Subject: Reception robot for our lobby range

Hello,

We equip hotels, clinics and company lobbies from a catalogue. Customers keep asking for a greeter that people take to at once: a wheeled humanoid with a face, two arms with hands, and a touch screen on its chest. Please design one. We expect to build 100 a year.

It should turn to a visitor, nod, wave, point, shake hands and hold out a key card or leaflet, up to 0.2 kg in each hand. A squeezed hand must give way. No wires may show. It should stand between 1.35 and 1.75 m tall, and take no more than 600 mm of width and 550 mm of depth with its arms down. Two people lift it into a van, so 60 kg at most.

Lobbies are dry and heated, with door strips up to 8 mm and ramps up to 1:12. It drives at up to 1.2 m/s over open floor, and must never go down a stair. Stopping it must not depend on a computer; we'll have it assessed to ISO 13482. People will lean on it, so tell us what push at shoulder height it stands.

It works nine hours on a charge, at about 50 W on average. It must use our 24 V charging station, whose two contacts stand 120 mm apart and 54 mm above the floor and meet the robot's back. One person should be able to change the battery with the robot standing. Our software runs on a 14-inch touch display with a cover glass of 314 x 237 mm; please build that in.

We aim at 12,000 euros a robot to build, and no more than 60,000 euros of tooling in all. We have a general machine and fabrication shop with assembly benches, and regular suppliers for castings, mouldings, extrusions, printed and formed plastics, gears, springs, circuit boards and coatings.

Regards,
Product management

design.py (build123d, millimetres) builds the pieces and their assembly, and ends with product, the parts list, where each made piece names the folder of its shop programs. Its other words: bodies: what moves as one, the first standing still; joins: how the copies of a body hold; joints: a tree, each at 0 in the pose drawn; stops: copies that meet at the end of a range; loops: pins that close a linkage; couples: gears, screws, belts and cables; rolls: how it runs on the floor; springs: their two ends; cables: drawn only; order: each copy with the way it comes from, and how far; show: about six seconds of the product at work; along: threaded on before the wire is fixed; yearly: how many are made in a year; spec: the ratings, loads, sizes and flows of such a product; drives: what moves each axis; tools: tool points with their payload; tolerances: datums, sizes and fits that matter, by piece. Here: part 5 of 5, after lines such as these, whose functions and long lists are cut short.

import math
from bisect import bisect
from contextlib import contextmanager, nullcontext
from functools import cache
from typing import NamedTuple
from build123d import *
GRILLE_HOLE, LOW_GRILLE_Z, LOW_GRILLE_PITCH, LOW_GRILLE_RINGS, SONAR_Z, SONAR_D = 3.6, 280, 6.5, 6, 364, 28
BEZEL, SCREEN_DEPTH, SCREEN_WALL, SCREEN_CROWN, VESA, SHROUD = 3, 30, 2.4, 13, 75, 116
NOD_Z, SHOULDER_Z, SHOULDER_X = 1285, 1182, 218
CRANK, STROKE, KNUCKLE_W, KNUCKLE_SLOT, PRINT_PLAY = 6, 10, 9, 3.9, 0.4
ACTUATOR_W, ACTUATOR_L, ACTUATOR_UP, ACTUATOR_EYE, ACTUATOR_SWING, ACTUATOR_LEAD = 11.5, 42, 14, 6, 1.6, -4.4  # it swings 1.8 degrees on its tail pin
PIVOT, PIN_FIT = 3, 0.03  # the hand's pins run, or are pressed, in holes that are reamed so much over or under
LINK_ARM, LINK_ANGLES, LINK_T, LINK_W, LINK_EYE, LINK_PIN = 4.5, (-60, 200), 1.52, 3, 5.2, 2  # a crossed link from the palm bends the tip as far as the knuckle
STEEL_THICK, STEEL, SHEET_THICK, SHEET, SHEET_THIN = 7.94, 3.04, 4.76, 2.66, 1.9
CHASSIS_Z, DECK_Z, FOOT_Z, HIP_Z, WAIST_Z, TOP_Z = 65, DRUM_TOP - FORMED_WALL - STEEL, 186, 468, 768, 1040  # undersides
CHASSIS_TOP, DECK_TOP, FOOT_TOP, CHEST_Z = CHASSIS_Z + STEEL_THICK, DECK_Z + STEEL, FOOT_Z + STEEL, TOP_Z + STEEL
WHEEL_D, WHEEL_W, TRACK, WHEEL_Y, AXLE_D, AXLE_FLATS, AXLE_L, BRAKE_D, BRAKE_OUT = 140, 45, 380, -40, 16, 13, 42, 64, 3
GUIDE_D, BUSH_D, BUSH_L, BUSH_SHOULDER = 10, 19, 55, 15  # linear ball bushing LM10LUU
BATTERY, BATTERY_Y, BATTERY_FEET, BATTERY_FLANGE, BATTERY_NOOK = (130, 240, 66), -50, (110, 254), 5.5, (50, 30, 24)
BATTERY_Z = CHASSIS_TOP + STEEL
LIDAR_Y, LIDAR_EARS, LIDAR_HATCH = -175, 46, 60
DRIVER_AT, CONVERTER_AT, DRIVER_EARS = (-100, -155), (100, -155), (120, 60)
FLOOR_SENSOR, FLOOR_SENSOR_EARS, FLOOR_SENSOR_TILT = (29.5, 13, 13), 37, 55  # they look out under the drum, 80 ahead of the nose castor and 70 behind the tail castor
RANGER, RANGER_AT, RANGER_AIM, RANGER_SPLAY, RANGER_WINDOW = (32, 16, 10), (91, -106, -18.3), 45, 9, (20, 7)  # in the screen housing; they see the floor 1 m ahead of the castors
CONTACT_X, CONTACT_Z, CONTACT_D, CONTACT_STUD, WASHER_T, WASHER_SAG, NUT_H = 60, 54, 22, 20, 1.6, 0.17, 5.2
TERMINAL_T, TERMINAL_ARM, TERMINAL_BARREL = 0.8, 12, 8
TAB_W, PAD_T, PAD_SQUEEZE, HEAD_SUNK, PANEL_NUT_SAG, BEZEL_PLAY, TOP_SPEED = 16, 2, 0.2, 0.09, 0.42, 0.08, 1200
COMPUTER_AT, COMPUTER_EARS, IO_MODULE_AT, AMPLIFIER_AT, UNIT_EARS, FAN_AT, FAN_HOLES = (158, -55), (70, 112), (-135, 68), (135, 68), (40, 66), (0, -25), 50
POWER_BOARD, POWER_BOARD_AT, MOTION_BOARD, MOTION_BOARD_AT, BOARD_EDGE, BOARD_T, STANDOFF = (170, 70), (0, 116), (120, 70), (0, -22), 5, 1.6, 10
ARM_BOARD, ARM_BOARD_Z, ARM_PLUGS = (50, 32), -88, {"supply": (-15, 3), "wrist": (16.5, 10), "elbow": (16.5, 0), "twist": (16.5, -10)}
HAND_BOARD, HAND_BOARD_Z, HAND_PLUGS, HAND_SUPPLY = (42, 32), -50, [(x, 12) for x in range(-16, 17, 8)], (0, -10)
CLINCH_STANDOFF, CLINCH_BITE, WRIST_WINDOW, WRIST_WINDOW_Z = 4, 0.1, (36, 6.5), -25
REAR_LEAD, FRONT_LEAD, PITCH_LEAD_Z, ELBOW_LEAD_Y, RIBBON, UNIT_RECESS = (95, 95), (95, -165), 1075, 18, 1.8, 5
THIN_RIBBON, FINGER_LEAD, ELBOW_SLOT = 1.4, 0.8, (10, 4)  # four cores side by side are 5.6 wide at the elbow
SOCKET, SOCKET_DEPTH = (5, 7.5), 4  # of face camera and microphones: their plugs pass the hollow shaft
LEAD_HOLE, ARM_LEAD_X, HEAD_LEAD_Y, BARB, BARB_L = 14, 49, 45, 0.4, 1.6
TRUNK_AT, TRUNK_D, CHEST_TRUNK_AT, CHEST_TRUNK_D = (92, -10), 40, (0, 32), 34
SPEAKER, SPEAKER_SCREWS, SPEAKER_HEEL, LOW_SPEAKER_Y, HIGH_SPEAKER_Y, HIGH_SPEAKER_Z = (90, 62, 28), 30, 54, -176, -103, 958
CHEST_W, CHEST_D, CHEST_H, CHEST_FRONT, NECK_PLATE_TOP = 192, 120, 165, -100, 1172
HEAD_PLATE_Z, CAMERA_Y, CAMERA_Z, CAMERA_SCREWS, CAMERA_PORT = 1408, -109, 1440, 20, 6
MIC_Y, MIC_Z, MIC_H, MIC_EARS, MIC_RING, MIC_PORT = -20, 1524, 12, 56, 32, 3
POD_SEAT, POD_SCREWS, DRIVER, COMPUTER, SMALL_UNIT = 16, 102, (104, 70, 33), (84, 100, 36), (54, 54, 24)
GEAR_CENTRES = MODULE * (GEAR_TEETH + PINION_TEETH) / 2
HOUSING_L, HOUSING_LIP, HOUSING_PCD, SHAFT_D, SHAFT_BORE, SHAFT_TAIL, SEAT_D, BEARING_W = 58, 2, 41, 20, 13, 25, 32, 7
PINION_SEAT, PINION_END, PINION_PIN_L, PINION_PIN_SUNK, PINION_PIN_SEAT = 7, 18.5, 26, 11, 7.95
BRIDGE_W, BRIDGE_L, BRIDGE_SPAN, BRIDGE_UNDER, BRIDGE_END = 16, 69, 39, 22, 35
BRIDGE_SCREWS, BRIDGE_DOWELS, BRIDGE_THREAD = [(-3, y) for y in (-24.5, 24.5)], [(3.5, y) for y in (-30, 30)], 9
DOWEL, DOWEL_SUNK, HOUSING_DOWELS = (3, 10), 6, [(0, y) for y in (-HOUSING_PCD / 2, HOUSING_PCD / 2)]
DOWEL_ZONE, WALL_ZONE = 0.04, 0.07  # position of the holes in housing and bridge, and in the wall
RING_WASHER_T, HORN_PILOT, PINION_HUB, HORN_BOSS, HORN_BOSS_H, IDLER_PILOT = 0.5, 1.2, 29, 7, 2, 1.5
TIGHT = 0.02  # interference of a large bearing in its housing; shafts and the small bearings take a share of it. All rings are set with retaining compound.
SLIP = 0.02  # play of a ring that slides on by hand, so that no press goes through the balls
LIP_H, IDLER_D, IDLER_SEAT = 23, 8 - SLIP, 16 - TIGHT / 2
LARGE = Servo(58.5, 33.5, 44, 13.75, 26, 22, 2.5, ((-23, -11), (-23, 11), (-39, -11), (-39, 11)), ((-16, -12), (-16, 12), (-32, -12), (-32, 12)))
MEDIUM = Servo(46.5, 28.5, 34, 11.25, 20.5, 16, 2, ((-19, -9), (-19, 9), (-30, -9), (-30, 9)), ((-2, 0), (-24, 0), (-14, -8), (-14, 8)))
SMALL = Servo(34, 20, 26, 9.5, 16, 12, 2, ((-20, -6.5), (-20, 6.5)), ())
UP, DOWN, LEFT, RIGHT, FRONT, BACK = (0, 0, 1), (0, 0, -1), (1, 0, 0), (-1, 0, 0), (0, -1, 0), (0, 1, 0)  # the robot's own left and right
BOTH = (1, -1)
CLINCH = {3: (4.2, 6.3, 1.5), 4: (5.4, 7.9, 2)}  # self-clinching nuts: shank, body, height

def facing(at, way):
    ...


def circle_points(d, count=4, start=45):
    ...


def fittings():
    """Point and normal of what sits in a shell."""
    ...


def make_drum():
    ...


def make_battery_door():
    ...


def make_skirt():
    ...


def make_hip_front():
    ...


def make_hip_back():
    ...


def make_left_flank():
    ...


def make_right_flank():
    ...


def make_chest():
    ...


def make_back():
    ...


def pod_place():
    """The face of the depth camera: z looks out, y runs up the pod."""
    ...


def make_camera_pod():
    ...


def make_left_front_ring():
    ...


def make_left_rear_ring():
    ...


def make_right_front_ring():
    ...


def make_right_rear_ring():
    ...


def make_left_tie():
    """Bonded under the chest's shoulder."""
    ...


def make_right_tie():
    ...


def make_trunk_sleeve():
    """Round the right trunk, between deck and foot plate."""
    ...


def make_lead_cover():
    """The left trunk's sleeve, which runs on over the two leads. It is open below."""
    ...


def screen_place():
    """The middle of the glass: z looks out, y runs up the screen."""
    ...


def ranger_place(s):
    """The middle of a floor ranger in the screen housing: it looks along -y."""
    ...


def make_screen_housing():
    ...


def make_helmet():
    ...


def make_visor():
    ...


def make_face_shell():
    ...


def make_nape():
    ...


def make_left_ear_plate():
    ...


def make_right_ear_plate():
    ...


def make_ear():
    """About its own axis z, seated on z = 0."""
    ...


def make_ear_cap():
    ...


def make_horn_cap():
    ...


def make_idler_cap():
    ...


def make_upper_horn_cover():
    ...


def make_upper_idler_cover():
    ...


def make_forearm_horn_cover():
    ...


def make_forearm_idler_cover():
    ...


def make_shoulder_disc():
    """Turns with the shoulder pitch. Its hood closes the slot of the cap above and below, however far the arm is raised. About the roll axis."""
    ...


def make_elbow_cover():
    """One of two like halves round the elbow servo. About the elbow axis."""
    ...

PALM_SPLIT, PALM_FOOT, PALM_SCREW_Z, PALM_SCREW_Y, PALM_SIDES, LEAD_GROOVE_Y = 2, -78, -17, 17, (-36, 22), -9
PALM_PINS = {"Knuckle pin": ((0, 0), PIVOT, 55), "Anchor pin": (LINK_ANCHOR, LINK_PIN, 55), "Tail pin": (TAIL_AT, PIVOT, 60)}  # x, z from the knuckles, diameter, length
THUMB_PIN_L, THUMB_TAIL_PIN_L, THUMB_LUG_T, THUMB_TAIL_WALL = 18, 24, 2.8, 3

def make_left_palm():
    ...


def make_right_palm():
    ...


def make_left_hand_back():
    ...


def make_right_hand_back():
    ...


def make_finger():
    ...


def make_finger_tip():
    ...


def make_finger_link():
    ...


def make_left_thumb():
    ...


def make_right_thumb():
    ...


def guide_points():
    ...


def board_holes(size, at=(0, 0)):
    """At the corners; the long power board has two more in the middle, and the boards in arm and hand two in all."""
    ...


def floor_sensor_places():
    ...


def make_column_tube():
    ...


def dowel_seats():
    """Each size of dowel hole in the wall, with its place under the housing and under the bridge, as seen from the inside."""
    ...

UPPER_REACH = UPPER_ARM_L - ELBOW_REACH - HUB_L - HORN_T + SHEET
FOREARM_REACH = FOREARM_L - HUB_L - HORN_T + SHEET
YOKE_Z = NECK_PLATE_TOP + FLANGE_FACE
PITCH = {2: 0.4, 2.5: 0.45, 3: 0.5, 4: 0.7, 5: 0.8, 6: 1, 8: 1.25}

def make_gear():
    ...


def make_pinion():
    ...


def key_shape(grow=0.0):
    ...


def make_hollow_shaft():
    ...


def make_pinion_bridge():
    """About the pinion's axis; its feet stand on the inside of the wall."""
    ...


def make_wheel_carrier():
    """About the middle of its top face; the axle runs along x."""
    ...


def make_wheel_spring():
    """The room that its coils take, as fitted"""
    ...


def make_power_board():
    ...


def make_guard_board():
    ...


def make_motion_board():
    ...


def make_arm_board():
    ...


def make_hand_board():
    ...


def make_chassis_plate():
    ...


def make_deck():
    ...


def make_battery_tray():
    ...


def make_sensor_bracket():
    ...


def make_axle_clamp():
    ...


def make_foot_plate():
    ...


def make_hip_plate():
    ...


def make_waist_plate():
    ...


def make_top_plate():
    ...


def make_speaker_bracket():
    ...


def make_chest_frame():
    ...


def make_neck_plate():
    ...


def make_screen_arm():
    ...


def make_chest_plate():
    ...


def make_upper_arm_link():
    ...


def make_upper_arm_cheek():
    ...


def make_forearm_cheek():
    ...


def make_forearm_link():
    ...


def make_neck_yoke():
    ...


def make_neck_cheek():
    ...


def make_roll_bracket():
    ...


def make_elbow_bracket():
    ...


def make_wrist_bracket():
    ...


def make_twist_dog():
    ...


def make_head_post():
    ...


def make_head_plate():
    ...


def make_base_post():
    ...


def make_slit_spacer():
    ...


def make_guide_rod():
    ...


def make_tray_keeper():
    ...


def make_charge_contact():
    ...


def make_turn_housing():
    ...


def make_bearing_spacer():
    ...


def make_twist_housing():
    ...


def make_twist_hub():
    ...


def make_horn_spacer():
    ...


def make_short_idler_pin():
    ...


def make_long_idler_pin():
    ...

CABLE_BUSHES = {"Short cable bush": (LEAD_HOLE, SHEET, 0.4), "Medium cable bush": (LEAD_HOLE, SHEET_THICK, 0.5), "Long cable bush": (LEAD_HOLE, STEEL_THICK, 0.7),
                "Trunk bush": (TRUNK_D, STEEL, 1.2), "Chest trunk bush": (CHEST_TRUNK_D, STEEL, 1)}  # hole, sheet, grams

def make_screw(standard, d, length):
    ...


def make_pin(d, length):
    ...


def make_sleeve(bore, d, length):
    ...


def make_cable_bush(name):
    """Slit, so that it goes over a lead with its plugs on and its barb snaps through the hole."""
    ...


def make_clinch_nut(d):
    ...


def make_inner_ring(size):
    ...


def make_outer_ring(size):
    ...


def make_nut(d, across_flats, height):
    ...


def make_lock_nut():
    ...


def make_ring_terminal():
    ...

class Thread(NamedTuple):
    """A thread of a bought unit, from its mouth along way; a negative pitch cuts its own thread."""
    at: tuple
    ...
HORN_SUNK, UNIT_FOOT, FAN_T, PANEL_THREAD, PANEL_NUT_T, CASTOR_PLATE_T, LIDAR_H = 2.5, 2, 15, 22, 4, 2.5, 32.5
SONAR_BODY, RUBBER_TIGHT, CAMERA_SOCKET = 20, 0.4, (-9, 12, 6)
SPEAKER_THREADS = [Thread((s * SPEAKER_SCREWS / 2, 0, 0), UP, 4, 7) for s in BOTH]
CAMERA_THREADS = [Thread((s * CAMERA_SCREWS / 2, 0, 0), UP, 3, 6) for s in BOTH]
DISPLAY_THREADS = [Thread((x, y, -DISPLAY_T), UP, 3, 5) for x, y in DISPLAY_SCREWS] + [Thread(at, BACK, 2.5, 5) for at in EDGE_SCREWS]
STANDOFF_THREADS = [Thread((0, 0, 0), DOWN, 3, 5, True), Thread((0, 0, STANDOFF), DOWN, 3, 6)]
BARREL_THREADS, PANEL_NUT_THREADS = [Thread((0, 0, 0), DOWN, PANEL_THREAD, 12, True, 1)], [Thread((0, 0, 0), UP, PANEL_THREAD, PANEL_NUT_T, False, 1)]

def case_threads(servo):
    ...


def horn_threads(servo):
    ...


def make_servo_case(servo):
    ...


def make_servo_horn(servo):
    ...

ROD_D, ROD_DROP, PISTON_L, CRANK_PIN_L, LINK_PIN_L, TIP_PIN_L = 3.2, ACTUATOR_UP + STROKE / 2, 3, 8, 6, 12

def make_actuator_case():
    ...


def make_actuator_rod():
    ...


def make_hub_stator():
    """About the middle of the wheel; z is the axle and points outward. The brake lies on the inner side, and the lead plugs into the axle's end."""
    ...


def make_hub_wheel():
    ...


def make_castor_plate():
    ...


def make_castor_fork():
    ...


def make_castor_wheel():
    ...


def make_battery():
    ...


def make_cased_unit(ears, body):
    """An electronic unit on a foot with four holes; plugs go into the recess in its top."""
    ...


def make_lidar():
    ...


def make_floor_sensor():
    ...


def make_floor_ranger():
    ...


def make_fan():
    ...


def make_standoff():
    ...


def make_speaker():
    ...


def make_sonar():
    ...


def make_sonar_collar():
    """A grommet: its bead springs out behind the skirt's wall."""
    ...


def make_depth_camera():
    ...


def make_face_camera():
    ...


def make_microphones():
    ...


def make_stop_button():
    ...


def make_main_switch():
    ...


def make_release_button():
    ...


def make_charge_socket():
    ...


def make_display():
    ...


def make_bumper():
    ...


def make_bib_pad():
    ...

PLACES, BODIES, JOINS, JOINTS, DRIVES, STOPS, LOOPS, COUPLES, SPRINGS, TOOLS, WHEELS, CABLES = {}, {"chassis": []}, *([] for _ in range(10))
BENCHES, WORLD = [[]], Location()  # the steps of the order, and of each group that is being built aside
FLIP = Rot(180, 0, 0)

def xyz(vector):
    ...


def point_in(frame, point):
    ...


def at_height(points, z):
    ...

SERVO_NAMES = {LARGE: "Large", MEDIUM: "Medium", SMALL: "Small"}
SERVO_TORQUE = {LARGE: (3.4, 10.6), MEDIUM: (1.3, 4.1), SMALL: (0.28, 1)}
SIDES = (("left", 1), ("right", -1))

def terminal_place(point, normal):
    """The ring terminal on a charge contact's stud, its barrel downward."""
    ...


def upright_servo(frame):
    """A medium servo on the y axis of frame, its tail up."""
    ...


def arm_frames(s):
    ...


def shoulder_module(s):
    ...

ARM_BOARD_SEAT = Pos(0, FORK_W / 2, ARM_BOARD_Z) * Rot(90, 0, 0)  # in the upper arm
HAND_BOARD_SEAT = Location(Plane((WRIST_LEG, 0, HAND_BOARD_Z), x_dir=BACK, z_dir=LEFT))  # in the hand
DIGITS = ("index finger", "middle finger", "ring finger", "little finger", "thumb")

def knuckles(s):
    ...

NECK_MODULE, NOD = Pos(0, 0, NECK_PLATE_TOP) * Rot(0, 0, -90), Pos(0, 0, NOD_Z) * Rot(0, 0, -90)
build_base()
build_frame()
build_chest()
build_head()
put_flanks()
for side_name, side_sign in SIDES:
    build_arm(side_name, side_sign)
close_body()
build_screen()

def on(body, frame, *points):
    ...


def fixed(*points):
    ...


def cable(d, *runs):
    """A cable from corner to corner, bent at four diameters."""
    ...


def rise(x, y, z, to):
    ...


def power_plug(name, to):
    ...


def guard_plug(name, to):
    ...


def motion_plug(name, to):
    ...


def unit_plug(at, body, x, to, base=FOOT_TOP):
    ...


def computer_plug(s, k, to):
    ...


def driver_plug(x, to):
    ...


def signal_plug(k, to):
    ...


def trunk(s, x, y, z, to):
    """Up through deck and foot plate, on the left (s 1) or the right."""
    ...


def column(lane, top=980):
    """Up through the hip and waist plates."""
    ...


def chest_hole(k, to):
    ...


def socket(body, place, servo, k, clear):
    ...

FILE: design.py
def wire_drum():
    """All leads keep to the sides, out of the battery's way."""
    nook_y, nook_z = BATTERY_Y + BATTERY[1] / 2 - BATTERY_NOOK[1], BATTERY_Z + BATTERY[2] - BATTERY_NOOK[2] / 2
    pack = lambda s: fixed((s * 10, nook_y, nook_z), (s * 10, 125, nook_z), (s * 114, 125, 122), (s * 112, 45, 120))  # the bow lets the pack come 100 mm out before it is unplugged
    cable(8, pack(1), trunk(1, -7, 8, 120, 300), fixed((90, 100, 300)), power_plug("battery", 300)[::-1])
    cable(3, pack(-1), trunk(-1, -10, 8, 120, 240), signal_plug(0, 240)[::-1])
    cable(3, on("chassis", facing(*fittings()["charger"]), (0, 0, -36), (0, 0, -60)), fixed((-106, 45, 108)), trunk(-1, -5, 12, 108, 262), fixed((-80, 70, 262)), power_plug("charger", 262)[::-1])
    cable(2.5, on("chassis", facing(*fittings()["bumper"]), (0, 0, 0), (0, 0, -20)), fixed((-58, 115, 35)), rise(-REAR_LEAD[0], REAR_LEAD[1] + 3, 35, 98), fixed((-104, 45, 98)),
          trunk(-1, 0, 15, 98, 248), fixed((-75, 60, 248)), guard_plug("bumper", 248)[::-1])
    sensors = floor_sensor_places()
    for k, ((side, s), contact) in enumerate(zip(SIDES, fittings()["contacts"])):
        lug = on("chassis", terminal_place(*contact), (TERMINAL_ARM, 0, TERMINAL_BARREL), (TERMINAL_ARM, 0, TERMINAL_BARREL + 12))
        cable(3, lug, fixed((s * 56, 112, 42)), rise(s * (REAR_LEAD[0] - 3), REAR_LEAD[1] - 1, 42, 92), fixed((s * 103, 45, 92)), trunk(s, 4, 15, 92, 232), fixed((s * 80, 70, 232)), power_plug("dock", 232)[::-1])
        for name, place, way_up in (("front", sensors[k], rise(s * FRONT_LEAD[0], FRONT_LEAD[1], 36, 135) + fixed((s * 106, -85, 135)) + trunk(s, 0, -14, 135, 236)),
                                    ("rear", sensors[k + 2], rise(s * (REAR_LEAD[0] + 3), REAR_LEAD[1] - 1, 36, 92) + fixed((s * 108, 45, 92)) + trunk(s, 9, 13, 92, 236))):
            tail = on("chassis", place, *((0, -FLOOR_SENSOR[1] / 2 - out, FLOOR_SENSOR[2] / 2) for out in (0, 10)))
            cable(2.5, tail, way_up, fixed((s * 28, 0, 236)), guard_plug(f"{side} {name} floor", 236)[::-1])
        axle = lambda x, z: on(f"{side} carrier", Pos(0, WHEEL_Y, WHEEL_D / 2), (s * x, 0, z), (s * (TRACK / 2 - WHEEL_W / 2 - AXLE_L + SOCKET_DEPTH), 0, z))
        cable(6, driver_plug(18 + s * 7, 262), fixed((s * 92, -105, 262)), trunk(s, 6, 6, 120, 262)[::-1], fixed((s * 100, WHEEL_Y - 16, 120)), axle(100, -1.3))
        cable(2.5, guard_plug(f"{side} brake", 242), fixed((s * 26, -6, 242)), trunk(s, 14, 4, 112, 242)[::-1], fixed((s * 108, WHEEL_Y - 16, 112)), axle(108, 3.1))
    earth, stud = board_holes(POWER_BOARD, POWER_BOARD_AT)[0], guide_points()[0]  # ties the deck to the ground of the supply
    cable(2.5, rise(*earth, FOOT_TOP + STANDOFF + BOARD_T + 1.6, 240), trunk(1, 14, -6, DECK_TOP + 4, 240)[::-1], fixed((stud[0] - 4.2, stud[1] - 2.2, DECK_TOP + 1.5)))


def wire_base():
    cable(6, power_plug("wheels", 270), fixed((-120, -60, 270)), driver_plug(-10, 270)[::-1])
    cable(3, power_plug("brake", 282), fixed((-82, 40, 282)), driver_plug(-25, 282)[::-1])
    cable(3, driver_plug(42, 245), fixed((100, -100, 245)), computer_plug(1, 0, 245)[::-1])
    cable(3, driver_plug(-40, 255), signal_plug(7, 255)[::-1])
    cable(4, power_plug("monitor", 250), signal_plug(5, 250)[::-1])
    cable(4, power_plug("guard", 242), guard_plug("power", 242)[::-1])
    cable(4, guard_plug("signal", 256), fixed((-40, 55, 256)), signal_plug(2, 256)[::-1])
    cable(3, guard_plug("driver", 250), fixed((-20, -100, 250)), driver_plug(34, 250)[::-1])
    for side, s in SIDES:
        cable(4, power_plug(f"{side} computer", 290), fixed((s * 160, 40, 290)), computer_plug(s, 5, 290)[::-1])
    cable(6, power_plug("converter", 270), fixed((118, -10, 270)), unit_plug(CONVERTER_AT, DRIVER, 0, 270)[::-1])
    cable(5, power_plug("damper", 280), fixed((110, 20, 280)), unit_plug(CONVERTER_AT, DRIVER, -15, 280)[::-1])
    cable(2.5, power_plug("enable", 255), fixed((114, 10, 255)), unit_plug(CONVERTER_AT, DRIVER, 15, 255)[::-1])
    cable(3, power_plug("amplifier", 245), unit_plug(AMPLIFIER_AT, SMALL_UNIT, 15, 245)[::-1])
    cable(3, power_plug("fan", 236), fixed((70, 0, 236), (48, FAN_AT[1], 228), (48, FAN_AT[1], FOOT_TOP + 8), (FAN_HOLES / 2 + 5, FAN_AT[1], FOOT_TOP + 8)))
    cable(4, computer_plug(1, 1, 320), computer_plug(-1, 0, 320)[::-1])
    cable(3, computer_plug(-1, 1, 335), fixed((-100, 50, 335)), unit_plug(AMPLIFIER_AT, SMALL_UNIT, 5, 335)[::-1])
    cable(3, fixed((0, LIDAR_Y + 25, DECK_TOP + 6), (0, -100, DECK_TOP + 4)), trunk(1, -8, -10, DECK_TOP + 4, 250), computer_plug(1, 2, 250)[::-1])
    cable(4, on("chassis", pod_place(), (0, -25, -22.2), (0, -25, -42)), fixed((20, -118, 400), (120, -100, 330)), computer_plug(1, 3, 280)[::-1])
    cable(3, on("chassis", facing(*fittings()["sonar"]), (0, 0, -20), (0, 0, -55)), fixed((130, -115, 300)), computer_plug(1, 4, 262)[::-1])
    cable(3, unit_plug(AMPLIFIER_AT, SMALL_UNIT, -5, 280), fixed((100, -130, 280), (35, -150, LOW_GRILLE_Z), (35, LOW_SPEAKER_Y, LOW_GRILLE_Z)))
    cable(3, unit_plug(AMPLIFIER_AT, SMALL_UNIT, -15, 350), fixed((24, 60, 380)), column(24, 900), fixed((35, -60, HIGH_SPEAKER_Z), (35, HIGH_SPEAKER_Y, HIGH_SPEAKER_Z)))


def wire_chest():
    behind = lambda lane: fixed((lane, 70, 370))
    before = lambda lane, k: computer_plug(-1, k, 350) + fixed((lane, -30, 380))
    display = lambda x: fixed((x, CHEST_FRONT + 20, 1110)) + on("chassis", screen_place(), (x, 0, -SCREEN_DEPTH - 30), (x, 0, -16))
    cable(8, unit_plug(CONVERTER_AT, DRIVER, -30, 280), fixed((0, -100, 330), (-20, 0, 380)), column(-20)[1:], chest_hole(2, 1115), fixed((-8, -20, 1115)), motion_plug("supply", 1075)[::-1])
    cable(3, computer_plug(1, 6, 360), fixed((18, -30, 385)), column(18), chest_hole(1, 1082), motion_plug("CAN", 1082)[::-1])
    cable(5, before(-12, 2), column(-12), chest_hole(3, 1108), display(-4))
    cable(3, power_plug("display", 330), behind(12), column(12), chest_hole(0, 1108), display(4))
    for side, s in SIDES:
        ranger = on("chassis", screen_place() * ranger_place(s), (-s * (RANGER[0] / 2 + 12), 4, 0), (-s * RANGER[0] / 2, 4, 0))
        cable(2.5, guard_plug(f"{side} ranger", 300), fixed((s * 3, -12, 435), (s * 3, -12, 980)), rise(s * 1.5, CHEST_TRUNK_AT[1], TOP_Z - 20, 1100), fixed((s * 1.5, CHEST_FRONT + 20, 1103)),
              on("chassis", screen_place(), (s * 2, -7, -SCREEN_DEPTH - 30), (s * 2, -7, -19), (s * 55, -80, -19)), ranger)
    for name, plug, lane, d in (("switch", power_plug, -27, 4), ("release", guard_plug, -21, 3), ("stop", guard_plug, 29, 4)):
        tail = on("chassis", facing(*fittings()[name]), (0, 0, -36 - 4.5 * d), (0, 0, -36))
        way_up = fixed((20, 74, 1020), (20, 72, 1060)) if name == "stop" else []
        cable(d, plug(name, 300), behind(lane), fixed((lane, -12, 435), (lane, -12, 880)), way_up, tail)
    for lane, k, s, end in ((-5, 4, -1, fixed((-9, -80, 1452), (-9, CAMERA_Y - 6, 1474), (-9, CAMERA_Y - 6, CAMERA_Z + CAMERA_SOCKET[1] - SOCKET_DEPTH))),
                            (3, 5, 1, fixed((0, MIC_Y, MIC_Z - 35), (0, MIC_Y, MIC_Z + SOCKET_DEPTH)))):
        neck = on("neck", WORLD, (s * 2.2, 2, YOKE_Z + 14), (s * 3, 25, NOD_Z - 12))
        head = on("head", WORLD, (s * 3, 26, 1350), (s * 2.2, HEAD_LEAD_Y, 1385), (s * 2.2, HEAD_LEAD_Y, 1435), *(p for _, p in end))
        cable(3.5, before(lane, k - 1), column(lane), chest_hole(k, 1085), fixed((s * 2.2, 2, 1125)), neck, head)
    cable(THIN_RIBBON, motion_plug("nod", 1100), fixed((0, -3, 1125)), on("neck", WORLD, (0, -3, YOKE_Z + 12), (-8, -22, NOD_Z - 18)), on("head", WORLD, (-23, -22, NOD_Z + 22)),
          socket("head", upright_servo(NOD), MEDIUM, 0, 8)[::-1])
    cable(RIBBON, motion_plug("turn", 1090), fixed((25, 100, 1150)), socket("chassis", NECK_MODULE * Pos(-GEAR_CENTRES, 0, 0) * FLIP, LARGE, 0, 14)[::-1])


def coil(x, r, z0, z1, start):
    """A loose turn of spare lead inside a link; it draws tighter as the hinge above it bends, and gives 55 mm."""
    return [(x + dx, dy, z0 + (z1 - z0) * k / 7) for k, (dx, dy) in enumerate(circle_points(2 * r, 8, start))]


def rolling_loop(r, high, low, start, turn, end):
    """Spare lead round a twist housing: it runs from the angle start to turn and back to end, and its bend rolls half as far as the joint turns."""
    bend = math.degrees((high - low) / 2 / r)
    run = lambda a, b, z: [(a + (b - a) * k / 3, z) for k in range(4)]
    corners = [*run(start, turn - 0.6 * bend, high), (turn, 0.7 * high + 0.3 * low), (turn, 0.3 * high + 0.7 * low), *run(turn - 0.6 * bend, end, low)]
    return [(r * math.cos(math.radians(a)), r * math.sin(math.radians(a)), z) for a, z in corners]


def wire_arm(side, s):
    """Each lead is four silicone cores side by side: 12 V, ground and the RS-485 pair. Those to pitch, roll (4.4 A at stall) and arm board (7 A) are of 0.75 mm2, and are threaded
    Micro-Fit end first. From the arm board three of 0.34 mm2 go to twist, elbow (2.3 A) and wrist with hand (2.4 A), and from the hand board five of 0.08 mm2 to the actuators (0.3 A)."""
    arm, module = arm_frames(s), shoulder_module(s)
    shoulder, upper, elbow, forearm, hand = (f"{side} {link}" for link in ("shoulder", "upper arm", "elbow", "forearm", "hand"))
    roll, twist, bend, wrist = (arm.shoulder * Pos(0, LARGE.depth / 2, 0) * Rot(-90, 0, 0), arm.upper * Pos(0, 0, SHEET - UPPER_REACH) * FLIP, upright_servo(arm.elbow),
                                arm.forearm * Pos(0, 0, SHEET - FOREARM_REACH) * FLIP)
    cable(RIBBON, motion_plug(f"{side} pitch", PITCH_LEAD_Z), fixed((s * 75, 0, PITCH_LEAD_Z)),
          socket("chassis", module * Pos(-GEAR_CENTRES, 0, 0) * FLIP, LARGE, 0, SHOULDER_Z - GEAR_CENTRES + LARGE.nose - LARGE.length - PITCH_LEAD_Z)[::-1])
    cable(RIBBON, motion_plug(f"{side} roll", 1110), rise(s * (ARM_LEAD_X - 2), 0, 1145, SHOULDER_Z), socket(shoulder, roll, LARGE, 0, 0)[:1])
    arm_plug = lambda name, out: on(upper, arm.upper * ARM_BOARD_SEAT, *((*ARM_PLUGS[name], STANDOFF + BOARD_T + z) for z in (0, out)))
    hand_plug = lambda at, high, out: on(hand, arm.hand * HAND_BOARD_SEAT, *((at[0], at[1] + y, CLINCH_STANDOFF + BOARD_T + z) for y, z in ((out, high), (0, FINGER_LEAD))))
    cable(RIBBON, motion_plug(f"{side} arm", 1110), rise(s * (ARM_LEAD_X + 2), 0, 1145, SHOULDER_Z - 3),
          on(shoulder, arm.shoulder, (-52, 0, -3), (-52, 0, -18.5), (-22, 0, -18.5), (4, 0, -24)),
          on(upper, arm.upper, (4, 0, -52), *coil(0, 17, -56, -68, 45), (8, -19, -74)), arm_plug("supply", 30)[::-1])
    cable(THIN_RIBBON, arm_plug("twist", 17), socket(upper, twist, MEDIUM, 0, 9)[::-1])
    down = lambda name, r: arm_plug(name, 16) + on(upper, arm.upper, (r, -6, ARM_BOARD_Z + ARM_PLUGS[name][1] - 4), *rolling_loop(r, -149, -164, 0, 115, -40))
    cable(THIN_RIBBON, down("elbow", 27.5), on(elbow, arm.elbow, (5, -22.5, 42)), socket(elbow, bend, MEDIUM, 1, 5.5)[::-1])
    cable(THIN_RIBBON, down("wrist", 29), on(elbow, arm.elbow, (8, -26, 44), (-8, -22, 42), (-8, -19.3, 24), (-8, -19.3, -6), (0, -ELBOW_LEAD_Y, -14), (0, -ELBOW_LEAD_Y, -32)),
          on(forearm, arm.forearm, *coil(6, 17, -44, -62, -45)), socket(forearm, wrist, SMALL, 0, 14)[::-1])
    groove_y = s * LEAD_GROOVE_Y
    cable(THIN_RIBBON, socket(forearm, wrist, SMALL, 1, 10), on(forearm, arm.forearm, (-28.5, 4, -76), *rolling_loop(28.5, -117, -131, 180, 265, 180)),
          on(hand, arm.hand, (-22, groove_y, -6), (10, groove_y, -6), (10, groove_y, WRIST_WINDOW_Z + 1.5), (24.5, groove_y, WRIST_WINDOW_Z + 1.5), (24, groove_y - s * 2, -76)),
          hand_plug(HAND_SUPPLY, 3, -16))
    for name, place, (x, y) in zip(DIGITS, knuckles(s), HAND_PLUGS[1:] + HAND_PLUGS[:1]):
        tail = on(f"{side} {name} actuator", arm.hand * place, *((ACTUATOR_LEAD - CRANK, 0, ACTUATOR_UP + ACTUATOR_L + z) for z in (0, 10 if name == "thumb" else 9)))
        way = {"thumb": [(6, groove_y - s * 2, -7.5), (7, groove_y - s * 2, WRIST_WINDOW_Z)], "index finger": [(4, groove_y, WRIST_WINDOW_Z)]}.get(name, [])
        cable(FINGER_LEAD, tail, on(hand, arm.hand, *way), hand_plug((s * x, y), 1.5, WRIST_WINDOW_Z - HAND_BOARD_Z - y))


wire_drum()
wire_base()
wire_chest()
for side_name, side_sign in SIDES:
    wire_arm(side_name, side_sign)


# ---------------------------------------------------------------- the pieces
def made(material, finish, *names):
    return {name: {"folder": name.lower().replace(" ", "_"), "material": material, "finish": finish} for name in names}


def bought(what, grams, finish="black plastic", threads=(), **more):
    listed = [{"male": t.male, "d": t.d, "pitch": t.pitch or PITCH[t.d], "from": xyz(t.at), "to": xyz(Vector(t.at) + Vector(t.way) * t.length)} for t in threads]
    return {"bought": what, "grams": grams, "finish": finish, **({"threads": listed} if listed else {}), **more}


WHITE, SILVER_PAINT = "#f2f2f0 paint", "#9a9a96 paint"
STANDARDS = {"Cap screw": "ISO4762", "Button screw": "ISO7380", "Countersunk screw": "ISO10642", "Tapping screw": "TAPPING", "Set screw": "ISO4026"}
SERVOS = {servo: (f"brushless RS-485 bus servo 12 V in an aluminium case, {SERVO_TORQUE[servo][1]} N m at stall, steel gears {ratio}:1, 12-bit magnetic encoder, {plug} sockets", grams)
          for servo, ratio, plug, grams in ((LARGE, 273, "Micro-Fit", 200), (MEDIUM, 354, "JST EH", 95), (SMALL, 288, "JST EH", 32))}
HUB_MOTOR, CASTOR = "brushless hub motor 5.5 inch 24 V 100 W with encoder, spring-applied brake 3 N m and rubber tyre", "swivel castor 50 mm"
ACTUATOR = "micro linear actuator 12 V 50 N, 10 mm stroke, with potentiometer and RS-485 driver"
OTHER_BEARINGS = (("6705", "ball bearing 6705, 25 x 32 x 4", (2.5, 4.5)), ("F688", "flanged ball bearing F688, 8 x 16 x 5", (1.3, 3.2)))
PIECES = {
    **made("ABS", WHITE, "Drum", "Skirt", "Chest shell", "Back shell"),
    **made("ABS", SILVER_PAINT, "Front hip shell", "Rear hip shell", "Left flank", "Right flank"),
    **made("resin", WHITE, "Helmet", "Face", "Nape", "Left ear plate", "Right ear plate"),
    **made("resin", "#0a0a0c plastic", "Visor"),
    **made("PA12", SILVER_PAINT, "Camera pod", "Ear", "Ear cap"),
    **made("PA12", WHITE, "Screen housing", "Battery door", "Shoulder disc", "Elbow cover", "Finger", "Finger tip", *(f"{link} {half} cover" for link in ("Shoulder", "Upper arm", "Forearm") for half in ("horn", "idler")),
           *(f"{side} {piece}" for side in ("Left", "Right") for piece in ("front ring", "rear ring", "palm", "hand back", "thumb"))),
    **made("PA12", "white plastic", "Left shoulder tie", "Right shoulder tie"),
    **made("PA12", "black plastic", "Trunk sleeve", "Lead cover"),
    **made("mild steel S235", "black paint", "Chassis plate", "Deck", "Battery tray", "Foot plate", "Hip plate", "Waist plate", "Top plate", "Column tube"),
    **made("structural steel S355", "zinc steel", "Axle clamp", "Upper arm link", "Upper arm cheek", "Neck yoke", "Neck cheek", "Finger link", "Sensor bracket"),
    **made("structural steel S355", "blackened steel", "Twist dog"),

    **made("aluminium 5052-H32", "aluminium", "Speaker bracket", "Chest frame", "Neck plate", "Screen arm", "Chest plate", "Forearm link", "Forearm cheek",
           "Roll bracket", "Elbow bracket", "Wrist bracket", "Head post", "Head plate"),
    **made("aluminium 6061-T6", "aluminium", "Base post", "Wheel carrier", "Pinion bridge", "Turn housing", "Bearing spacer", "Twist housing", "Twist hub", "Horn spacer", "Short idler pin", "Long idler pin",
           "Tray keeper"),
    **made("aluminium 6061-T6", "black aluminium", "Slit spacer"),
    **made("steel C45", "steel", "Guide rod"),
    **made("steel C45", "blackened steel", "Hollow shaft", "Gear", "Pinion"),
    **made("brass C360", "nickel", "Charge contact"),
    **made("spring steel", "steel", "Wheel spring"),
    **made("FR4", "green plastic", "Power board", "Guard board", "Motion board", "Arm board", "Hand board"),
    **{name: {"bought": f"{standard} {name.split()[2].rstrip(',')}", "finish": "blackened steel"} for name in PLACES for kind, standard in STANDARDS.items() if name.startswith(kind)},
    **{f"Bearing {size} {ring_} ring": {"bought": f"BEARING {size}"} for size in ("6804", "6805", "688") for ring_ in ("inner", "outer")},
    **{f"Bearing {size} {ring_} ring": bought(what, grams, "steel", material="steel") for size, what, rings in OTHER_BEARINGS for ring_, grams in zip(("inner", "outer"), rings)},
    **{f"{SERVO_NAMES[servo]} servo": bought(what, round(0.93 * grams), threads=case_threads(servo)) for servo, (what, grams) in SERVOS.items()},
    **{f"{SERVO_NAMES[servo]} servo horn": bought(what, round(0.07 * grams), "aluminium", horn_threads(servo)) for servo, (what, grams) in SERVOS.items()},
    **{f"Clinch nut M{d}": {"bought": f"CLINCH M{d}"} for d in CLINCH},
    "Lock nut M6": {"bought": "ISO7040 M6"}, "Washer M3": {"bought": "ISO7089 M3"}, "Thumb pin": {"bought": "ISO2338 3x18"}, "Knuckle pin": {"bought": "ISO2338 3x55"},
    "Countersunk tapping screw 3x10": bought("countersunk thread-forming screw for plastics 3 x 10", 0.6, "blackened steel", [Thread((0, 0, -2), DOWN, 3, 8, True, -1.3)], material="steel"),
    "Nut M6": {"bought": "ISO4032 M6"}, "Dowel pin": {"bought": "ISO2338 3x10"}, "Tip pin": {"bought": "ISO2338 2x12"},
    "Pinion pin": bought("parallel pin ISO 2338 8 h8 x 26", 10, "steel", material="steel"),
    "Anchor pin": bought("ground parallel pin 2 m6 x 55", 1.4, "steel", material="steel"),
    "Crank pin": {"bought": "ISO2338 2x8"}, "Link pin": {"bought": "ISO2338 2x6"}, "Tail pin": {"bought": "ISO2338 3x60"}, "Thumb tail pin": {"bought": "ISO2338 3x24"},
    "Clinch standoff": bought("self-clinching standoff M3 x 4", 0.3, "zinc steel", [Thread((0, 0, 0), UP, 3, CLINCH_STANDOFF)], material="steel"),
    "Ring terminal": bought("angled ring terminal M6 for 1.5 mm2", 1.5, "nickel", material="copper"),
    "Bib pad": bought("self-adhesive hook-and-loop pad 12 x 30, low profile, 1.2 closed", 0.3, "white plastic", material="nylon fabric"),
    "Key": bought("parallel key DIN 6885 A 4 x 4 x 12", 1.4, "steel", material="steel"),
    "Guide bush": bought("sealed linear ball bushing LM10LUU, 10 x 19 x 55", 60, "steel"),
    "Large washer M6": bought("large washer ISO 7093 M6", 2.8, "zinc steel", material="steel"),
    **{name: bought(f"slit nylon snap bush for a {hole} mm hole in sheet of {panel:.0f} mm", grams, material="PA6") for name, (hole, panel, grams) in CABLE_BUSHES.items()},
    "Shell pad": bought("self-adhesive EPDM washer 3.2 x 12 x 2", 0.3, "black rubber", material="rubber EPDM"),
    "Bumper strip": bought("self-adhesive EPDM ribbon switch 10 x 2.5, four-wire, 24 V", 55, "black rubber", material="rubber EPDM"),
    "Standoff": bought("hexagon standoff M3 x 10, male and female", 1.6, "brass", STANDOFF_THREADS, material="brass"),
    "Hub motor axle": bought(HUB_MOTOR, 1400, "steel"), "Hub motor wheel": bought(HUB_MOTOR, 1000, "black rubber"),
    "Castor plate": bought(CASTOR, 45, "zinc steel"), "Castor fork": bought(CASTOR, 60, "zinc steel"), "Castor wheel": bought(CASTOR, 40),
    "Finger actuator": bought(ACTUATOR, 15), "Finger actuator rod": bought(ACTUATOR, 2, "stainless steel"),
    "Battery": bought("lithium-ion battery pack 24 V 20 Ah, 50 A, with protection board, thermistor and gauge", 3300, "blue plastic"),
    "Wheel driver": bought("two-channel hub motor driver 24 V 2 x 10 A, CAN, with stop input, speed-limit input and brake output", 380, "aluminium"),
    "Computer": bought("embedded computer 24 V 10 W, 8 GB, with radio and aerial", 420, "aluminium"),
    "Converter": bought("DC converter 24 V to 12 V 40 A, with enable input", 480, "aluminium"),
    "Signal module": bought("CAN input and output module 24 V 1 W: ten inputs, an output, a serial port and a relay contact", 80, "aluminium"),
    "Floor sensor": bought("laser distance switch 24 V 0.3 W, to 200 mm, PNP output", 8),
    "Floor ranger": bought("time-of-flight distance switch 24 V 0.6 W, to 1.8 m, PNP output with a taught window", 12),
    "Amplifier": bought("audio amplifier module 24 V 2 x 10 W", 90, "aluminium"),
    "Fan": bought("fan 60 x 15, 24 V 1 W", 35),
    "Speaker": bought("boxed loudspeaker 4 ohm 10 W", 130, threads=SPEAKER_THREADS),
    "Lidar": bought("lidar scanner 360 degrees 25 m, 5 V 1.5 W, USB", 110),
    "Sonar": bought("ultrasonic range sensor 5 V 0.2 W", 16),
    "Sonar collar": bought("rubber grommet 20 x 28", 4, "black rubber", material="rubber EPDM"),
    "Depth camera": bought("depth camera 5 V 2 W, USB", 70),
    "Face camera": bought("wide-angle camera 8 MP, 5 V 1 W, USB", 20, threads=CAMERA_THREADS),
    "Microphone array": bought("six-microphone array 5 V 0.5 W, USB", 25),
    "Display": bought("14-inch touch display with cover glass, 24 V 8 W", 900, "#0c0c0e plastic", DISPLAY_THREADS),
    "Stop button": bought("emergency stop button 22 mm, latching, two normally closed contacts, 24 V 3 A", 40, "red plastic", BARREL_THREADS),
    "Main switch": bought("latching push switch 22 mm, 24 V 10 A", 35, "stainless steel", BARREL_THREADS),
    "Release button": bought("momentary push button 22 mm with a guard collar, normally open, 24 V 3 A", 30, "stainless steel", BARREL_THREADS),
    "Charge socket": bought("keyed panel socket 22 mm for a 29.4 V 2 A charger", 20, threads=BARREL_THREADS),
    "Panel nut": bought("panel nut M22 x 1", 6, "nickel", PANEL_NUT_THREADS, material="brass"),
}


def located(d, points, zone=DOWEL_ZONE):
    return [{"at": xyz(Vector(p)), "d": round(d, 2), "size": "H7", "position": zone} for p in points]


def wall_dowels(wall, *modules):
    frames = [PLACES[wall][0].inverse() * module * Rot(180, 0, 0) for module in modules]
    return [hole for d, points in dowel_seats() for hole in located(d, [point_in(frame, (*p, SHEET_THICK / 2)) for frame in frames for p in points], WALL_ZONE)]


TOLERANCES = {name: {"general": "ISO 2768-mK", "features": features} for name, features in (  # what sets the mesh of the gears
    ("Chest frame", wall_dowels("Chest frame", *map(shoulder_module, BOTH))),
    ("Neck plate", wall_dowels("Neck plate", NECK_MODULE)),
    ("Turn housing", located(DOWEL[0] - TIGHT, at_height(HOUSING_DOWELS, DOWEL_SUNK / 2)) + located(SEAT_D - TIGHT, [(0, 0, BEARING_W / 2)])),
    ("Pinion bridge", located(DOWEL[0] - TIGHT, at_height(BRIDGE_DOWELS, -SHEET_THICK - DOWEL_SUNK / 2)) + located(PINION_PIN_SEAT, [(0, 0, -BRIDGE_UNDER - PINION_PIN_SUNK / 2)])))}

WAVING = {"left shoulder pitch": 80, "left shoulder roll": 35, "left arm twist": 90, "left elbow": 80, "left wrist": -75}
OFFERING = {"right shoulder pitch": 35, "right shoulder roll": 8, "right arm twist": 90, "right elbow": 50, "right wrist": -75}
GRIPPING = {f"{side} {name} stroke": stroke for side, _ in SIDES for name, stroke in zip(DIGITS, (4.3, 6, 6.5, 7, 2))}


def copies(piece, name):
    return [place * piece for place in PLACES[name]]


if __name__ == "__main__":
    assembly = Compound(children=[
        *copies(make_chassis_plate(), "Chassis plate"),  # Chassis plate
        *copies(make_cable_bush("Long cable bush"), "Long cable bush"),  # Long cable bush
        *copies(make_base_post(), "Base post"),  # Base post
        *copies(make_screw("ISO4762", 8, 25), "Cap screw M8x25, thread lock"),  # Cap screw M8x25, thread lock
        *copies(make_wheel_carrier(), "Wheel carrier"),  # Wheel carrier
        *copies(make_sleeve(GUIDE_D + SLIP, BUSH_D - SLIP, BUSH_L), "Guide bush"),  # Guide bush
        *copies(make_hub_stator(), "Hub motor axle"),  # Hub motor axle
        *copies(make_hub_wheel(), "Hub motor wheel"),  # Hub motor wheel
        *copies(make_axle_clamp(), "Axle clamp"),  # Axle clamp
        *copies(make_screw("ISO4762", 5, 20), "Cap screw M5x20, thread lock"),  # Cap screw M5x20, thread lock
        *copies(make_guide_rod(), "Guide rod"),  # Guide rod
        *copies(make_screw("ISO7380", 5, 16), "Button screw M5x16, thread lock"),  # Button screw M5x16, thread lock
        *copies(make_wheel_spring(), "Wheel spring"),  # Wheel spring
        *copies(make_castor_plate(), "Castor plate"),  # Castor plate
        *copies(make_castor_fork(), "Castor fork"),  # Castor fork
        *copies(make_castor_wheel(), "Castor wheel"),  # Castor wheel
        *copies(make_screw("ISO7380", 4, 8), "Button screw M4x8, thread lock"),  # Button screw M4x8, thread lock
        *copies(make_sensor_bracket(), "Sensor bracket"),  # Sensor bracket
        *copies(make_floor_sensor(), "Floor sensor"),  # Floor sensor
        *copies(make_screw("ISO7380", 3, 6), "Button screw M3x6, thread lock"),  # Button screw M3x6, thread lock
        *copies(make_tray_keeper(), "Tray keeper"),  # Tray keeper
        *copies(make_deck(), "Deck"),  # Deck
        *copies(make_cable_bush("Trunk bush"), "Trunk bush"),  # Trunk bush
        *copies(make_screw("ISO7380", 5, 10), "Button screw M5x10, thread lock"),  # Button screw M5x10, thread lock
        *copies(make_battery_tray(), "Battery tray"),  # Battery tray
        *copies(make_battery(), "Battery"),  # Battery
        *copies(make_battery_door(), "Battery door"),  # Battery door
        *copies(make_drum(), "Drum"),  # Drum
        *copies(make_bumper(), "Bumper strip"),  # Bumper strip
        *copies(make_charge_socket(), "Charge socket"),  # Charge socket
        *copies(make_charge_contact(), "Charge contact"),  # Charge contact
        *copies(make_sleeve(6.4, 18, WASHER_T), "Large washer M6"),  # Large washer M6
        *copies(make_nut(6, 10, NUT_H), "Nut M6"),  # Nut M6
        *copies(make_ring_terminal(), "Ring terminal"),  # Ring terminal
        *copies(make_lock_nut(), "Lock nut M6"),  # Lock nut M6
        *copies(make_screw("ISO10642", 3, 6), "Countersunk screw M3x6, nylon patch"),  # Countersunk screw M3x6, nylon patch
        *copies(make_lidar(), "Lidar"),  # Lidar
        *copies(make_slit_spacer(), "Slit spacer"),  # Slit spacer
        *copies(make_trunk_sleeve(), "Trunk sleeve"),  # Trunk sleeve
        *copies(make_lead_cover(), "Lead cover"),  # Lead cover
        *copies(make_foot_plate(), "Foot plate"),  # Foot plate
        *copies(make_column_tube(), "Column tube"),  # Column tube
        *copies(make_hip_plate(), "Hip plate"),  # Hip plate
        *copies(make_waist_plate(), "Waist plate"),  # Waist plate
        *copies(make_top_plate(), "Top plate"),  # Top plate
        *copies(make_clinch_nut(4), "Clinch nut M4"),  # Clinch nut M4
        *copies(make_screw("ISO4762", 8, 55), "Cap screw M8x55, thread lock"),  # Cap screw M8x55, thread lock
        *copies(make_cable_bush("Chest trunk bush"), "Chest trunk bush"),  # Chest trunk bush
        *copies(make_cased_unit(COMPUTER_EARS, COMPUTER), "Computer"),  # Computer
        *copies(make_cased_unit(DRIVER_EARS, DRIVER), "Wheel driver"),  # Wheel driver
        *copies(make_cased_unit(DRIVER_EARS, DRIVER), "Converter"),  # Converter
        *copies(make_cased_unit(UNIT_EARS, SMALL_UNIT), "Signal module"),  # Signal module
        *copies(make_cased_unit(UNIT_EARS, SMALL_UNIT), "Amplifier"),  # Amplifier
        *copies(make_fan(), "Fan"),  # Fan
        *copies(make_screw("ISO7380", 3, 18), "Button screw M3x18, thread lock"),  # Button screw M3x18, thread lock
        *copies(make_standoff(), "Standoff"),  # Standoff
        *copies(make_power_board(), "Power board"),  # Power board
        *copies(make_guard_board(), "Guard board"),  # Guard board
        *copies(make_speaker_bracket(), "Speaker bracket"),  # Speaker bracket
        *copies(make_speaker(), "Speaker"),  # Speaker
        *copies(make_sleeve(3.2, 12, PAD_T), "Shell pad"),  # Shell pad
        *copies(make_camera_pod(), "Camera pod"),  # Camera pod
        *copies(make_depth_camera(), "Depth camera"),  # Depth camera
        *copies(make_screw("TAPPING", 2.9, 9.5), "Tapping screw 2.9x9.5"),  # Tapping screw 2.9x9.5
        *copies(make_hip_front(), "Front hip shell"),  # Front hip shell
        *copies(make_screw("ISO10642", 3, 10), "Countersunk screw M3x10, nylon patch"),  # Countersunk screw M3x10, nylon patch
        *copies(make_hip_back(), "Rear hip shell"),  # Rear hip shell
        *copies(make_skirt(), "Skirt"),  # Skirt
        *copies(make_sonar_collar(), "Sonar collar"),  # Sonar collar
        *copies(make_sonar(), "Sonar"),  # Sonar
        *copies(make_chest_frame(), "Chest frame"),  # Chest frame
        *copies(make_screw("ISO7380", 4, 12), "Button screw M4x12, thread lock"),  # Button screw M4x12, thread lock
        *copies(make_motion_board(), "Motion board"),  # Motion board
        *copies(make_cable_bush("Medium cable bush"), "Medium cable bush"),  # Medium cable bush
        *copies(make_turn_housing(), "Turn housing"),  # Turn housing
        *copies(make_outer_ring("6804"), "Bearing 6804 outer ring"),  # Bearing 6804 outer ring
        *copies(make_inner_ring("6804"), "Bearing 6804 inner ring"),  # Bearing 6804 inner ring
        *copies(make_hollow_shaft(), "Hollow shaft"),  # Hollow shaft
        *copies(make_bearing_spacer(), "Bearing spacer"),  # Bearing spacer
        *copies(make_pin(*DOWEL), "Dowel pin"),  # Dowel pin
        *copies(make_screw("ISO7380", 3, 10), "Button screw M3x10, thread lock"),  # Button screw M3x10, thread lock
        *copies(key_shape(), "Key"),  # Key
        *copies(make_gear(), "Gear"),  # Gear
        *copies(make_screw("ISO4026", 4, 5), "Set screw M4x5, thread lock"),  # Set screw M4x5, thread lock
        *copies(make_pinion_bridge(), "Pinion bridge"),  # Pinion bridge
        *copies(make_pin(IDLER_D, PINION_PIN_L), "Pinion pin"),  # Pinion pin
        *copies(make_servo_case(LARGE), "Large servo"),  # Large servo
        *copies(make_servo_horn(LARGE), "Large servo horn"),  # Large servo horn
        *copies(make_pinion(), "Pinion"),  # Pinion
        *copies(make_outer_ring("688"), "Bearing 688 outer ring"),  # Bearing 688 outer ring
        *copies(make_inner_ring("688"), "Bearing 688 inner ring"),  # Bearing 688 inner ring
        *copies(make_screw("ISO4762", 2.5, 20), "Cap screw M2.5x20, thread lock"),  # Cap screw M2.5x20, thread lock
        *copies(make_chest_plate(), "Chest plate"),  # Chest plate
        *copies(make_neck_plate(), "Neck plate"),  # Neck plate
        *copies(make_screen_arm(), "Screen arm"),  # Screen arm
        *copies(make_neck_yoke(), "Neck yoke"),  # Neck yoke
        *copies(make_clinch_nut(3), "Clinch nut M3"),  # Clinch nut M3
        *copies(make_cable_bush("Short cable bush"), "Short cable bush"),  # Short cable bush
        *copies(make_screw("ISO7380", 3, 8), "Button screw M3x8, thread lock"),  # Button screw M3x8, thread lock
        *copies(make_servo_case(MEDIUM), "Medium servo"),  # Medium servo
        *copies(make_servo_horn(MEDIUM), "Medium servo horn"),  # Medium servo horn
        *copies(make_horn_spacer(), "Horn spacer"),  # Horn spacer
        *copies(make_head_post(), "Head post"),  # Head post
        *copies(make_head_plate(), "Head plate"),  # Head plate
        *copies(make_face_camera(), "Face camera"),  # Face camera
        *copies(make_screw("ISO4762", 2, 10), "Cap screw M2x10, thread lock"),  # Cap screw M2x10, thread lock
        *copies(make_neck_cheek(), "Neck cheek"),  # Neck cheek
        *copies(make_outer_ring("F688"), "Bearing F688 outer ring"),  # Bearing F688 outer ring
        *copies(make_inner_ring("F688"), "Bearing F688 inner ring"),  # Bearing F688 inner ring
        *copies(make_long_idler_pin(), "Long idler pin"),  # Long idler pin
        *copies(make_face_shell(), "Face"),  # Face
        *copies(make_nape(), "Nape"),  # Nape
        *copies(make_helmet(), "Helmet"),  # Helmet
        *copies(make_microphones(), "Microphone array"),  # Microphone array
        *copies(make_visor(), "Visor"),  # Visor
        *copies(make_left_ear_plate(), "Left ear plate"),  # Left ear plate
        *copies(make_ear(), "Ear"),  # Ear
        *copies(make_ear_cap(), "Ear cap"),  # Ear cap
        *copies(make_right_ear_plate(), "Right ear plate"),  # Right ear plate
        *copies(make_left_flank(), "Left flank"),  # Left flank
        *copies(make_right_flank(), "Right flank"),  # Right flank
        *copies(make_bib_pad(), "Bib pad"),  # Bib pad
        *copies(make_roll_bracket(), "Roll bracket"),  # Roll bracket
        *copies(make_shoulder_disc(), "Shoulder disc"),  # Shoulder disc
        *copies(make_upper_arm_link(), "Upper arm link"),  # Upper arm link
        *copies(make_twist_housing(), "Twist housing"),  # Twist housing
        *copies(make_outer_ring("6705"), "Bearing 6705 outer ring"),  # Bearing 6705 outer ring
        *copies(make_inner_ring("6705"), "Bearing 6705 inner ring"),  # Bearing 6705 inner ring
        *copies(make_twist_hub(), "Twist hub"),  # Twist hub
        *copies(make_outer_ring("6805"), "Bearing 6805 outer ring"),  # Bearing 6805 outer ring
        *copies(make_inner_ring("6805"), "Bearing 6805 inner ring"),  # Bearing 6805 inner ring
        *copies(make_twist_dog(), "Twist dog"),  # Twist dog
        *copies(make_screw("ISO4762", 2, 6), "Cap screw M2x6, thread lock"),  # Cap screw M2x6, thread lock
        *copies(make_sleeve(3.2, 7, RING_WASHER_T), "Washer M3"),  # Washer M3
        *copies(make_screw("ISO4762", 3, 25), "Cap screw M3x25, thread lock"),  # Cap screw M3x25, thread lock
        *copies(make_arm_board(), "Arm board"),  # Arm board
        *copies(make_elbow_bracket(), "Elbow bracket"),  # Elbow bracket
        *copies(make_elbow_cover(), "Elbow cover"),  # Elbow cover
        *copies(make_screw("ISO4762", 2.5, 6), "Cap screw M2.5x6, thread lock"),  # Cap screw M2.5x6, thread lock
        *copies(make_upper_arm_cheek(), "Upper arm cheek"),  # Upper arm cheek
        *copies(make_short_idler_pin(), "Short idler pin"),  # Short idler pin
        *copies(make_screw("ISO7380", 3, 14), "Button screw M3x14, thread lock"),  # Button screw M3x14, thread lock
        *copies(make_forearm_link(), "Forearm link"),  # Forearm link
        *copies(make_servo_case(SMALL), "Small servo"),  # Small servo
        *copies(make_servo_horn(SMALL), "Small servo horn"),  # Small servo horn
        *copies(make_wrist_bracket(), "Wrist bracket"),  # Wrist bracket
        *copies(make_sleeve(3, CLINCH[3][0] + CLINCH_BITE, CLINCH_STANDOFF), "Clinch standoff"),  # Clinch standoff
        *copies(make_left_palm(), "Left palm"),  # Left palm
        *copies(make_actuator_case(), "Finger actuator"),  # Finger actuator
        *copies(make_actuator_rod(), "Finger actuator rod"),  # Finger actuator rod
        *copies(make_pin(PIVOT, THUMB_TAIL_PIN_L), "Thumb tail pin"),  # Thumb tail pin
        *copies(make_left_thumb(), "Left thumb"),  # Left thumb
        *copies(make_pin(LINK_PIN, CRANK_PIN_L), "Crank pin"),  # Crank pin
        *copies(make_pin(PIVOT, THUMB_PIN_L), "Thumb pin"),  # Thumb pin
        *copies(make_finger_tip(), "Finger tip"),  # Finger tip
        *copies(make_finger_link(), "Finger link"),  # Finger link
        *copies(make_pin(LINK_PIN, LINK_PIN_L), "Link pin"),  # Link pin
        *copies(make_finger(), "Finger"),  # Finger
        *copies(make_pin(LINK_PIN, TIP_PIN_L), "Tip pin"),  # Tip pin
        *copies(make_pin(*PALM_PINS["Knuckle pin"][1:]), "Knuckle pin"),  # Knuckle pin
        *copies(make_pin(*PALM_PINS["Anchor pin"][1:]), "Anchor pin"),  # Anchor pin
        *copies(make_pin(*PALM_PINS["Tail pin"][1:]), "Tail pin"),  # Tail pin
        *copies(make_hand_board(), "Hand board"),  # Hand board
        *copies(make_screw("ISO7380", 3, 5), "Button screw M3x5, thread lock"),  # Button screw M3x5, thread lock
        *copies(make_left_hand_back(), "Left hand back"),  # Left hand back
        *copies(make_screw("TAPPING", 2.9, 16), "Tapping screw 2.9x16"),  # Tapping screw 2.9x16
        *copies(make_forearm_cheek(), "Forearm cheek"),  # Forearm cheek
        *copies(make_forearm_horn_cover(), "Forearm horn cover"),  # Forearm horn cover
        *copies(make_screw("ISO7380", 2.5, 6), "Button screw M2.5x6, thread lock"),  # Button screw M2.5x6, thread lock
        *copies(make_forearm_idler_cover(), "Forearm idler cover"),  # Forearm idler cover
        *copies(make_upper_horn_cover(), "Upper arm horn cover"),  # Upper arm horn cover
        *copies(make_upper_idler_cover(), "Upper arm idler cover"),  # Upper arm idler cover
        *copies(make_horn_cap(), "Shoulder horn cover"),  # Shoulder horn cover
        *copies(make_idler_cap(), "Shoulder idler cover"),  # Shoulder idler cover
        *copies(make_right_palm(), "Right palm"),  # Right palm
        *copies(make_right_thumb(), "Right thumb"),  # Right thumb
        *copies(make_right_hand_back(), "Right hand back"),  # Right hand back
        *copies(make_chest(), "Chest shell"),  # Chest shell
        *copies(make_left_front_ring(), "Left front ring"),  # Left front ring
        *copies(make_right_front_ring(), "Right front ring"),  # Right front ring
        *copies(make_left_tie(), "Left shoulder tie"),  # Left shoulder tie
        *copies(make_right_tie(), "Right shoulder tie"),  # Right shoulder tie
        *copies(make_back(), "Back shell"),  # Back shell
        *copies(make_left_rear_ring(), "Left rear ring"),  # Left rear ring
        *copies(make_right_rear_ring(), "Right rear ring"),  # Right rear ring
        *copies(make_stop_button(), "Stop button"),  # Stop button
        *copies(make_nut(PANEL_THREAD, 25, PANEL_NUT_T), "Panel nut"),  # Panel nut
        *copies(make_main_switch(), "Main switch"),  # Main switch
        *copies(make_release_button(), "Release button"),  # Release button
        *copies(make_screw("ISO10642", 3, 10), "Countersunk tapping screw 3x10"),  # Countersunk tapping screw 3x10
        *copies(make_screen_housing(), "Screen housing"),  # Screen housing
        *copies(make_floor_ranger(), "Floor ranger"),  # Floor ranger
        *copies(make_display(), "Display"),  # Display
        *copies(make_screw("ISO7380", 2.5, 12), "Button screw M2.5x12, thread lock"),  # Button screw M2.5x12, thread lock
        *copies(make_screw("ISO7380", 3, 20), "Button screw M3x20, thread lock"),  # Button screw M3x20, thread lock
    ])

product = {
    "name": "Wheeled humanoid reception robot with chest screen",
    "yearly": 100,
    "pieces": PIECES,
    "bodies": BODIES,
    "joins": JOINS,
    "joints": JOINTS,
    "stops": STOPS,
    "loops": LOOPS,
    "couples": COUPLES,
    "springs": SPRINGS,
    "drives": DRIVES,
    "tools": TOOLS,
    "tolerances": TOLERANCES,
    "rolls": {"along": FRONT, "wheels": WHEELS},
    # Rails. Battery 24 V 20 Ah, 50 A -> power board, 45 A with every drive at its peak. Dock contacts (8 A) and charge socket (2 A) -> a diode each -> 10 A fuse -> battery.
    # Logic, 24 V, 5 A fuse -> main switch: both computers, display, amplifier (to both speakers), fan, signal module, guard board with its sensors, and the relays' coils.
    # Wheels, 24 V, 20 A, 25 A fuse -> relay K1 -> wheel driver -> both hub motors with their encoders and brakes, which hold without power.
    # The release button, fed ahead of the main switch, opens the brakes while it is held: a stopped or switched-off robot is wheeled away, and one with a flat pack on its charger's lead.
    # Servos, 24 V, 22 A, 25 A fuse -> relay K2 -> converter -> 12 V, 40 A (38 A with all at stall) -> motion board, with a fuse for each plug -> one RS-485 bus
    # to head turn, nod, shoulder pitch and roll, and to each arm board -> twist, elbow, wrist -> hand board -> five finger actuators. Each has its own driver and encoder.
    # Either contact of the stop button, the bumper, a floor sensor over a drop, or 0.15 s without the computer's beat drops the latch K3, by wire alone. K2 and the converter go at once,
    # and K4 loads the dead 12 V rail, so that a raised arm sinks at under 1 rad/s against its own motors. The driver's stop input slows the wheels; a second later K1 drops
    # and the brakes close. Nothing starts again by itself: the signal module sets K3 when the operator confirms on the screen, and only if both rails fell and both contacts agreed.
    # The rails' precharge hangs behind the guard relay: after a stop the computer withholds its beat until that confirmation, and K3 is set half a second after the beat is back.
    # The driver's speed-limit input holds 0.2 m/s, from which the robot stops in 45 mm; the floor sensors look 80 ahead of the castors and 70 behind. It allows 1.2 m/s,
    # only forward, and only while both floor rangers see level floor.
    # Sensors, 5 V USB: lidar, depth camera and sonar at the left computer, which has CAN to wheel driver, signal module and motion board; face camera, microphones
    # and touch screen at the right one. Ethernet joins the two. At the signal module: four floor sensors, the guard relay, both stop contacts, both rails, dock voltage and the pack's gauge.
    "cables": CABLES,
    "order": BENCHES[0],
    "show": [
        {"move": {"roll": 300}, "seconds": 1.2},
        {"move": {**WAVING, "head turn": 35, "head nod": 12}, "seconds": 1.4},
        {"move": {**WAVING, **OFFERING, "left wrist": 15, "head turn": -30, "head nod": -8}, "seconds": 1.4},
        {"move": {**WAVING, **OFFERING, **GRIPPING}, "seconds": 0.8},
        {"move": {d["joint"]: 0 for d in DRIVES if "wheel" not in d["joint"]}, "seconds": 1.4},
    ],
    "spec": {"grams": 45000, "size": [None, None, 1547], "volts": 24, "watts": 50, "run_hours": 9},
}
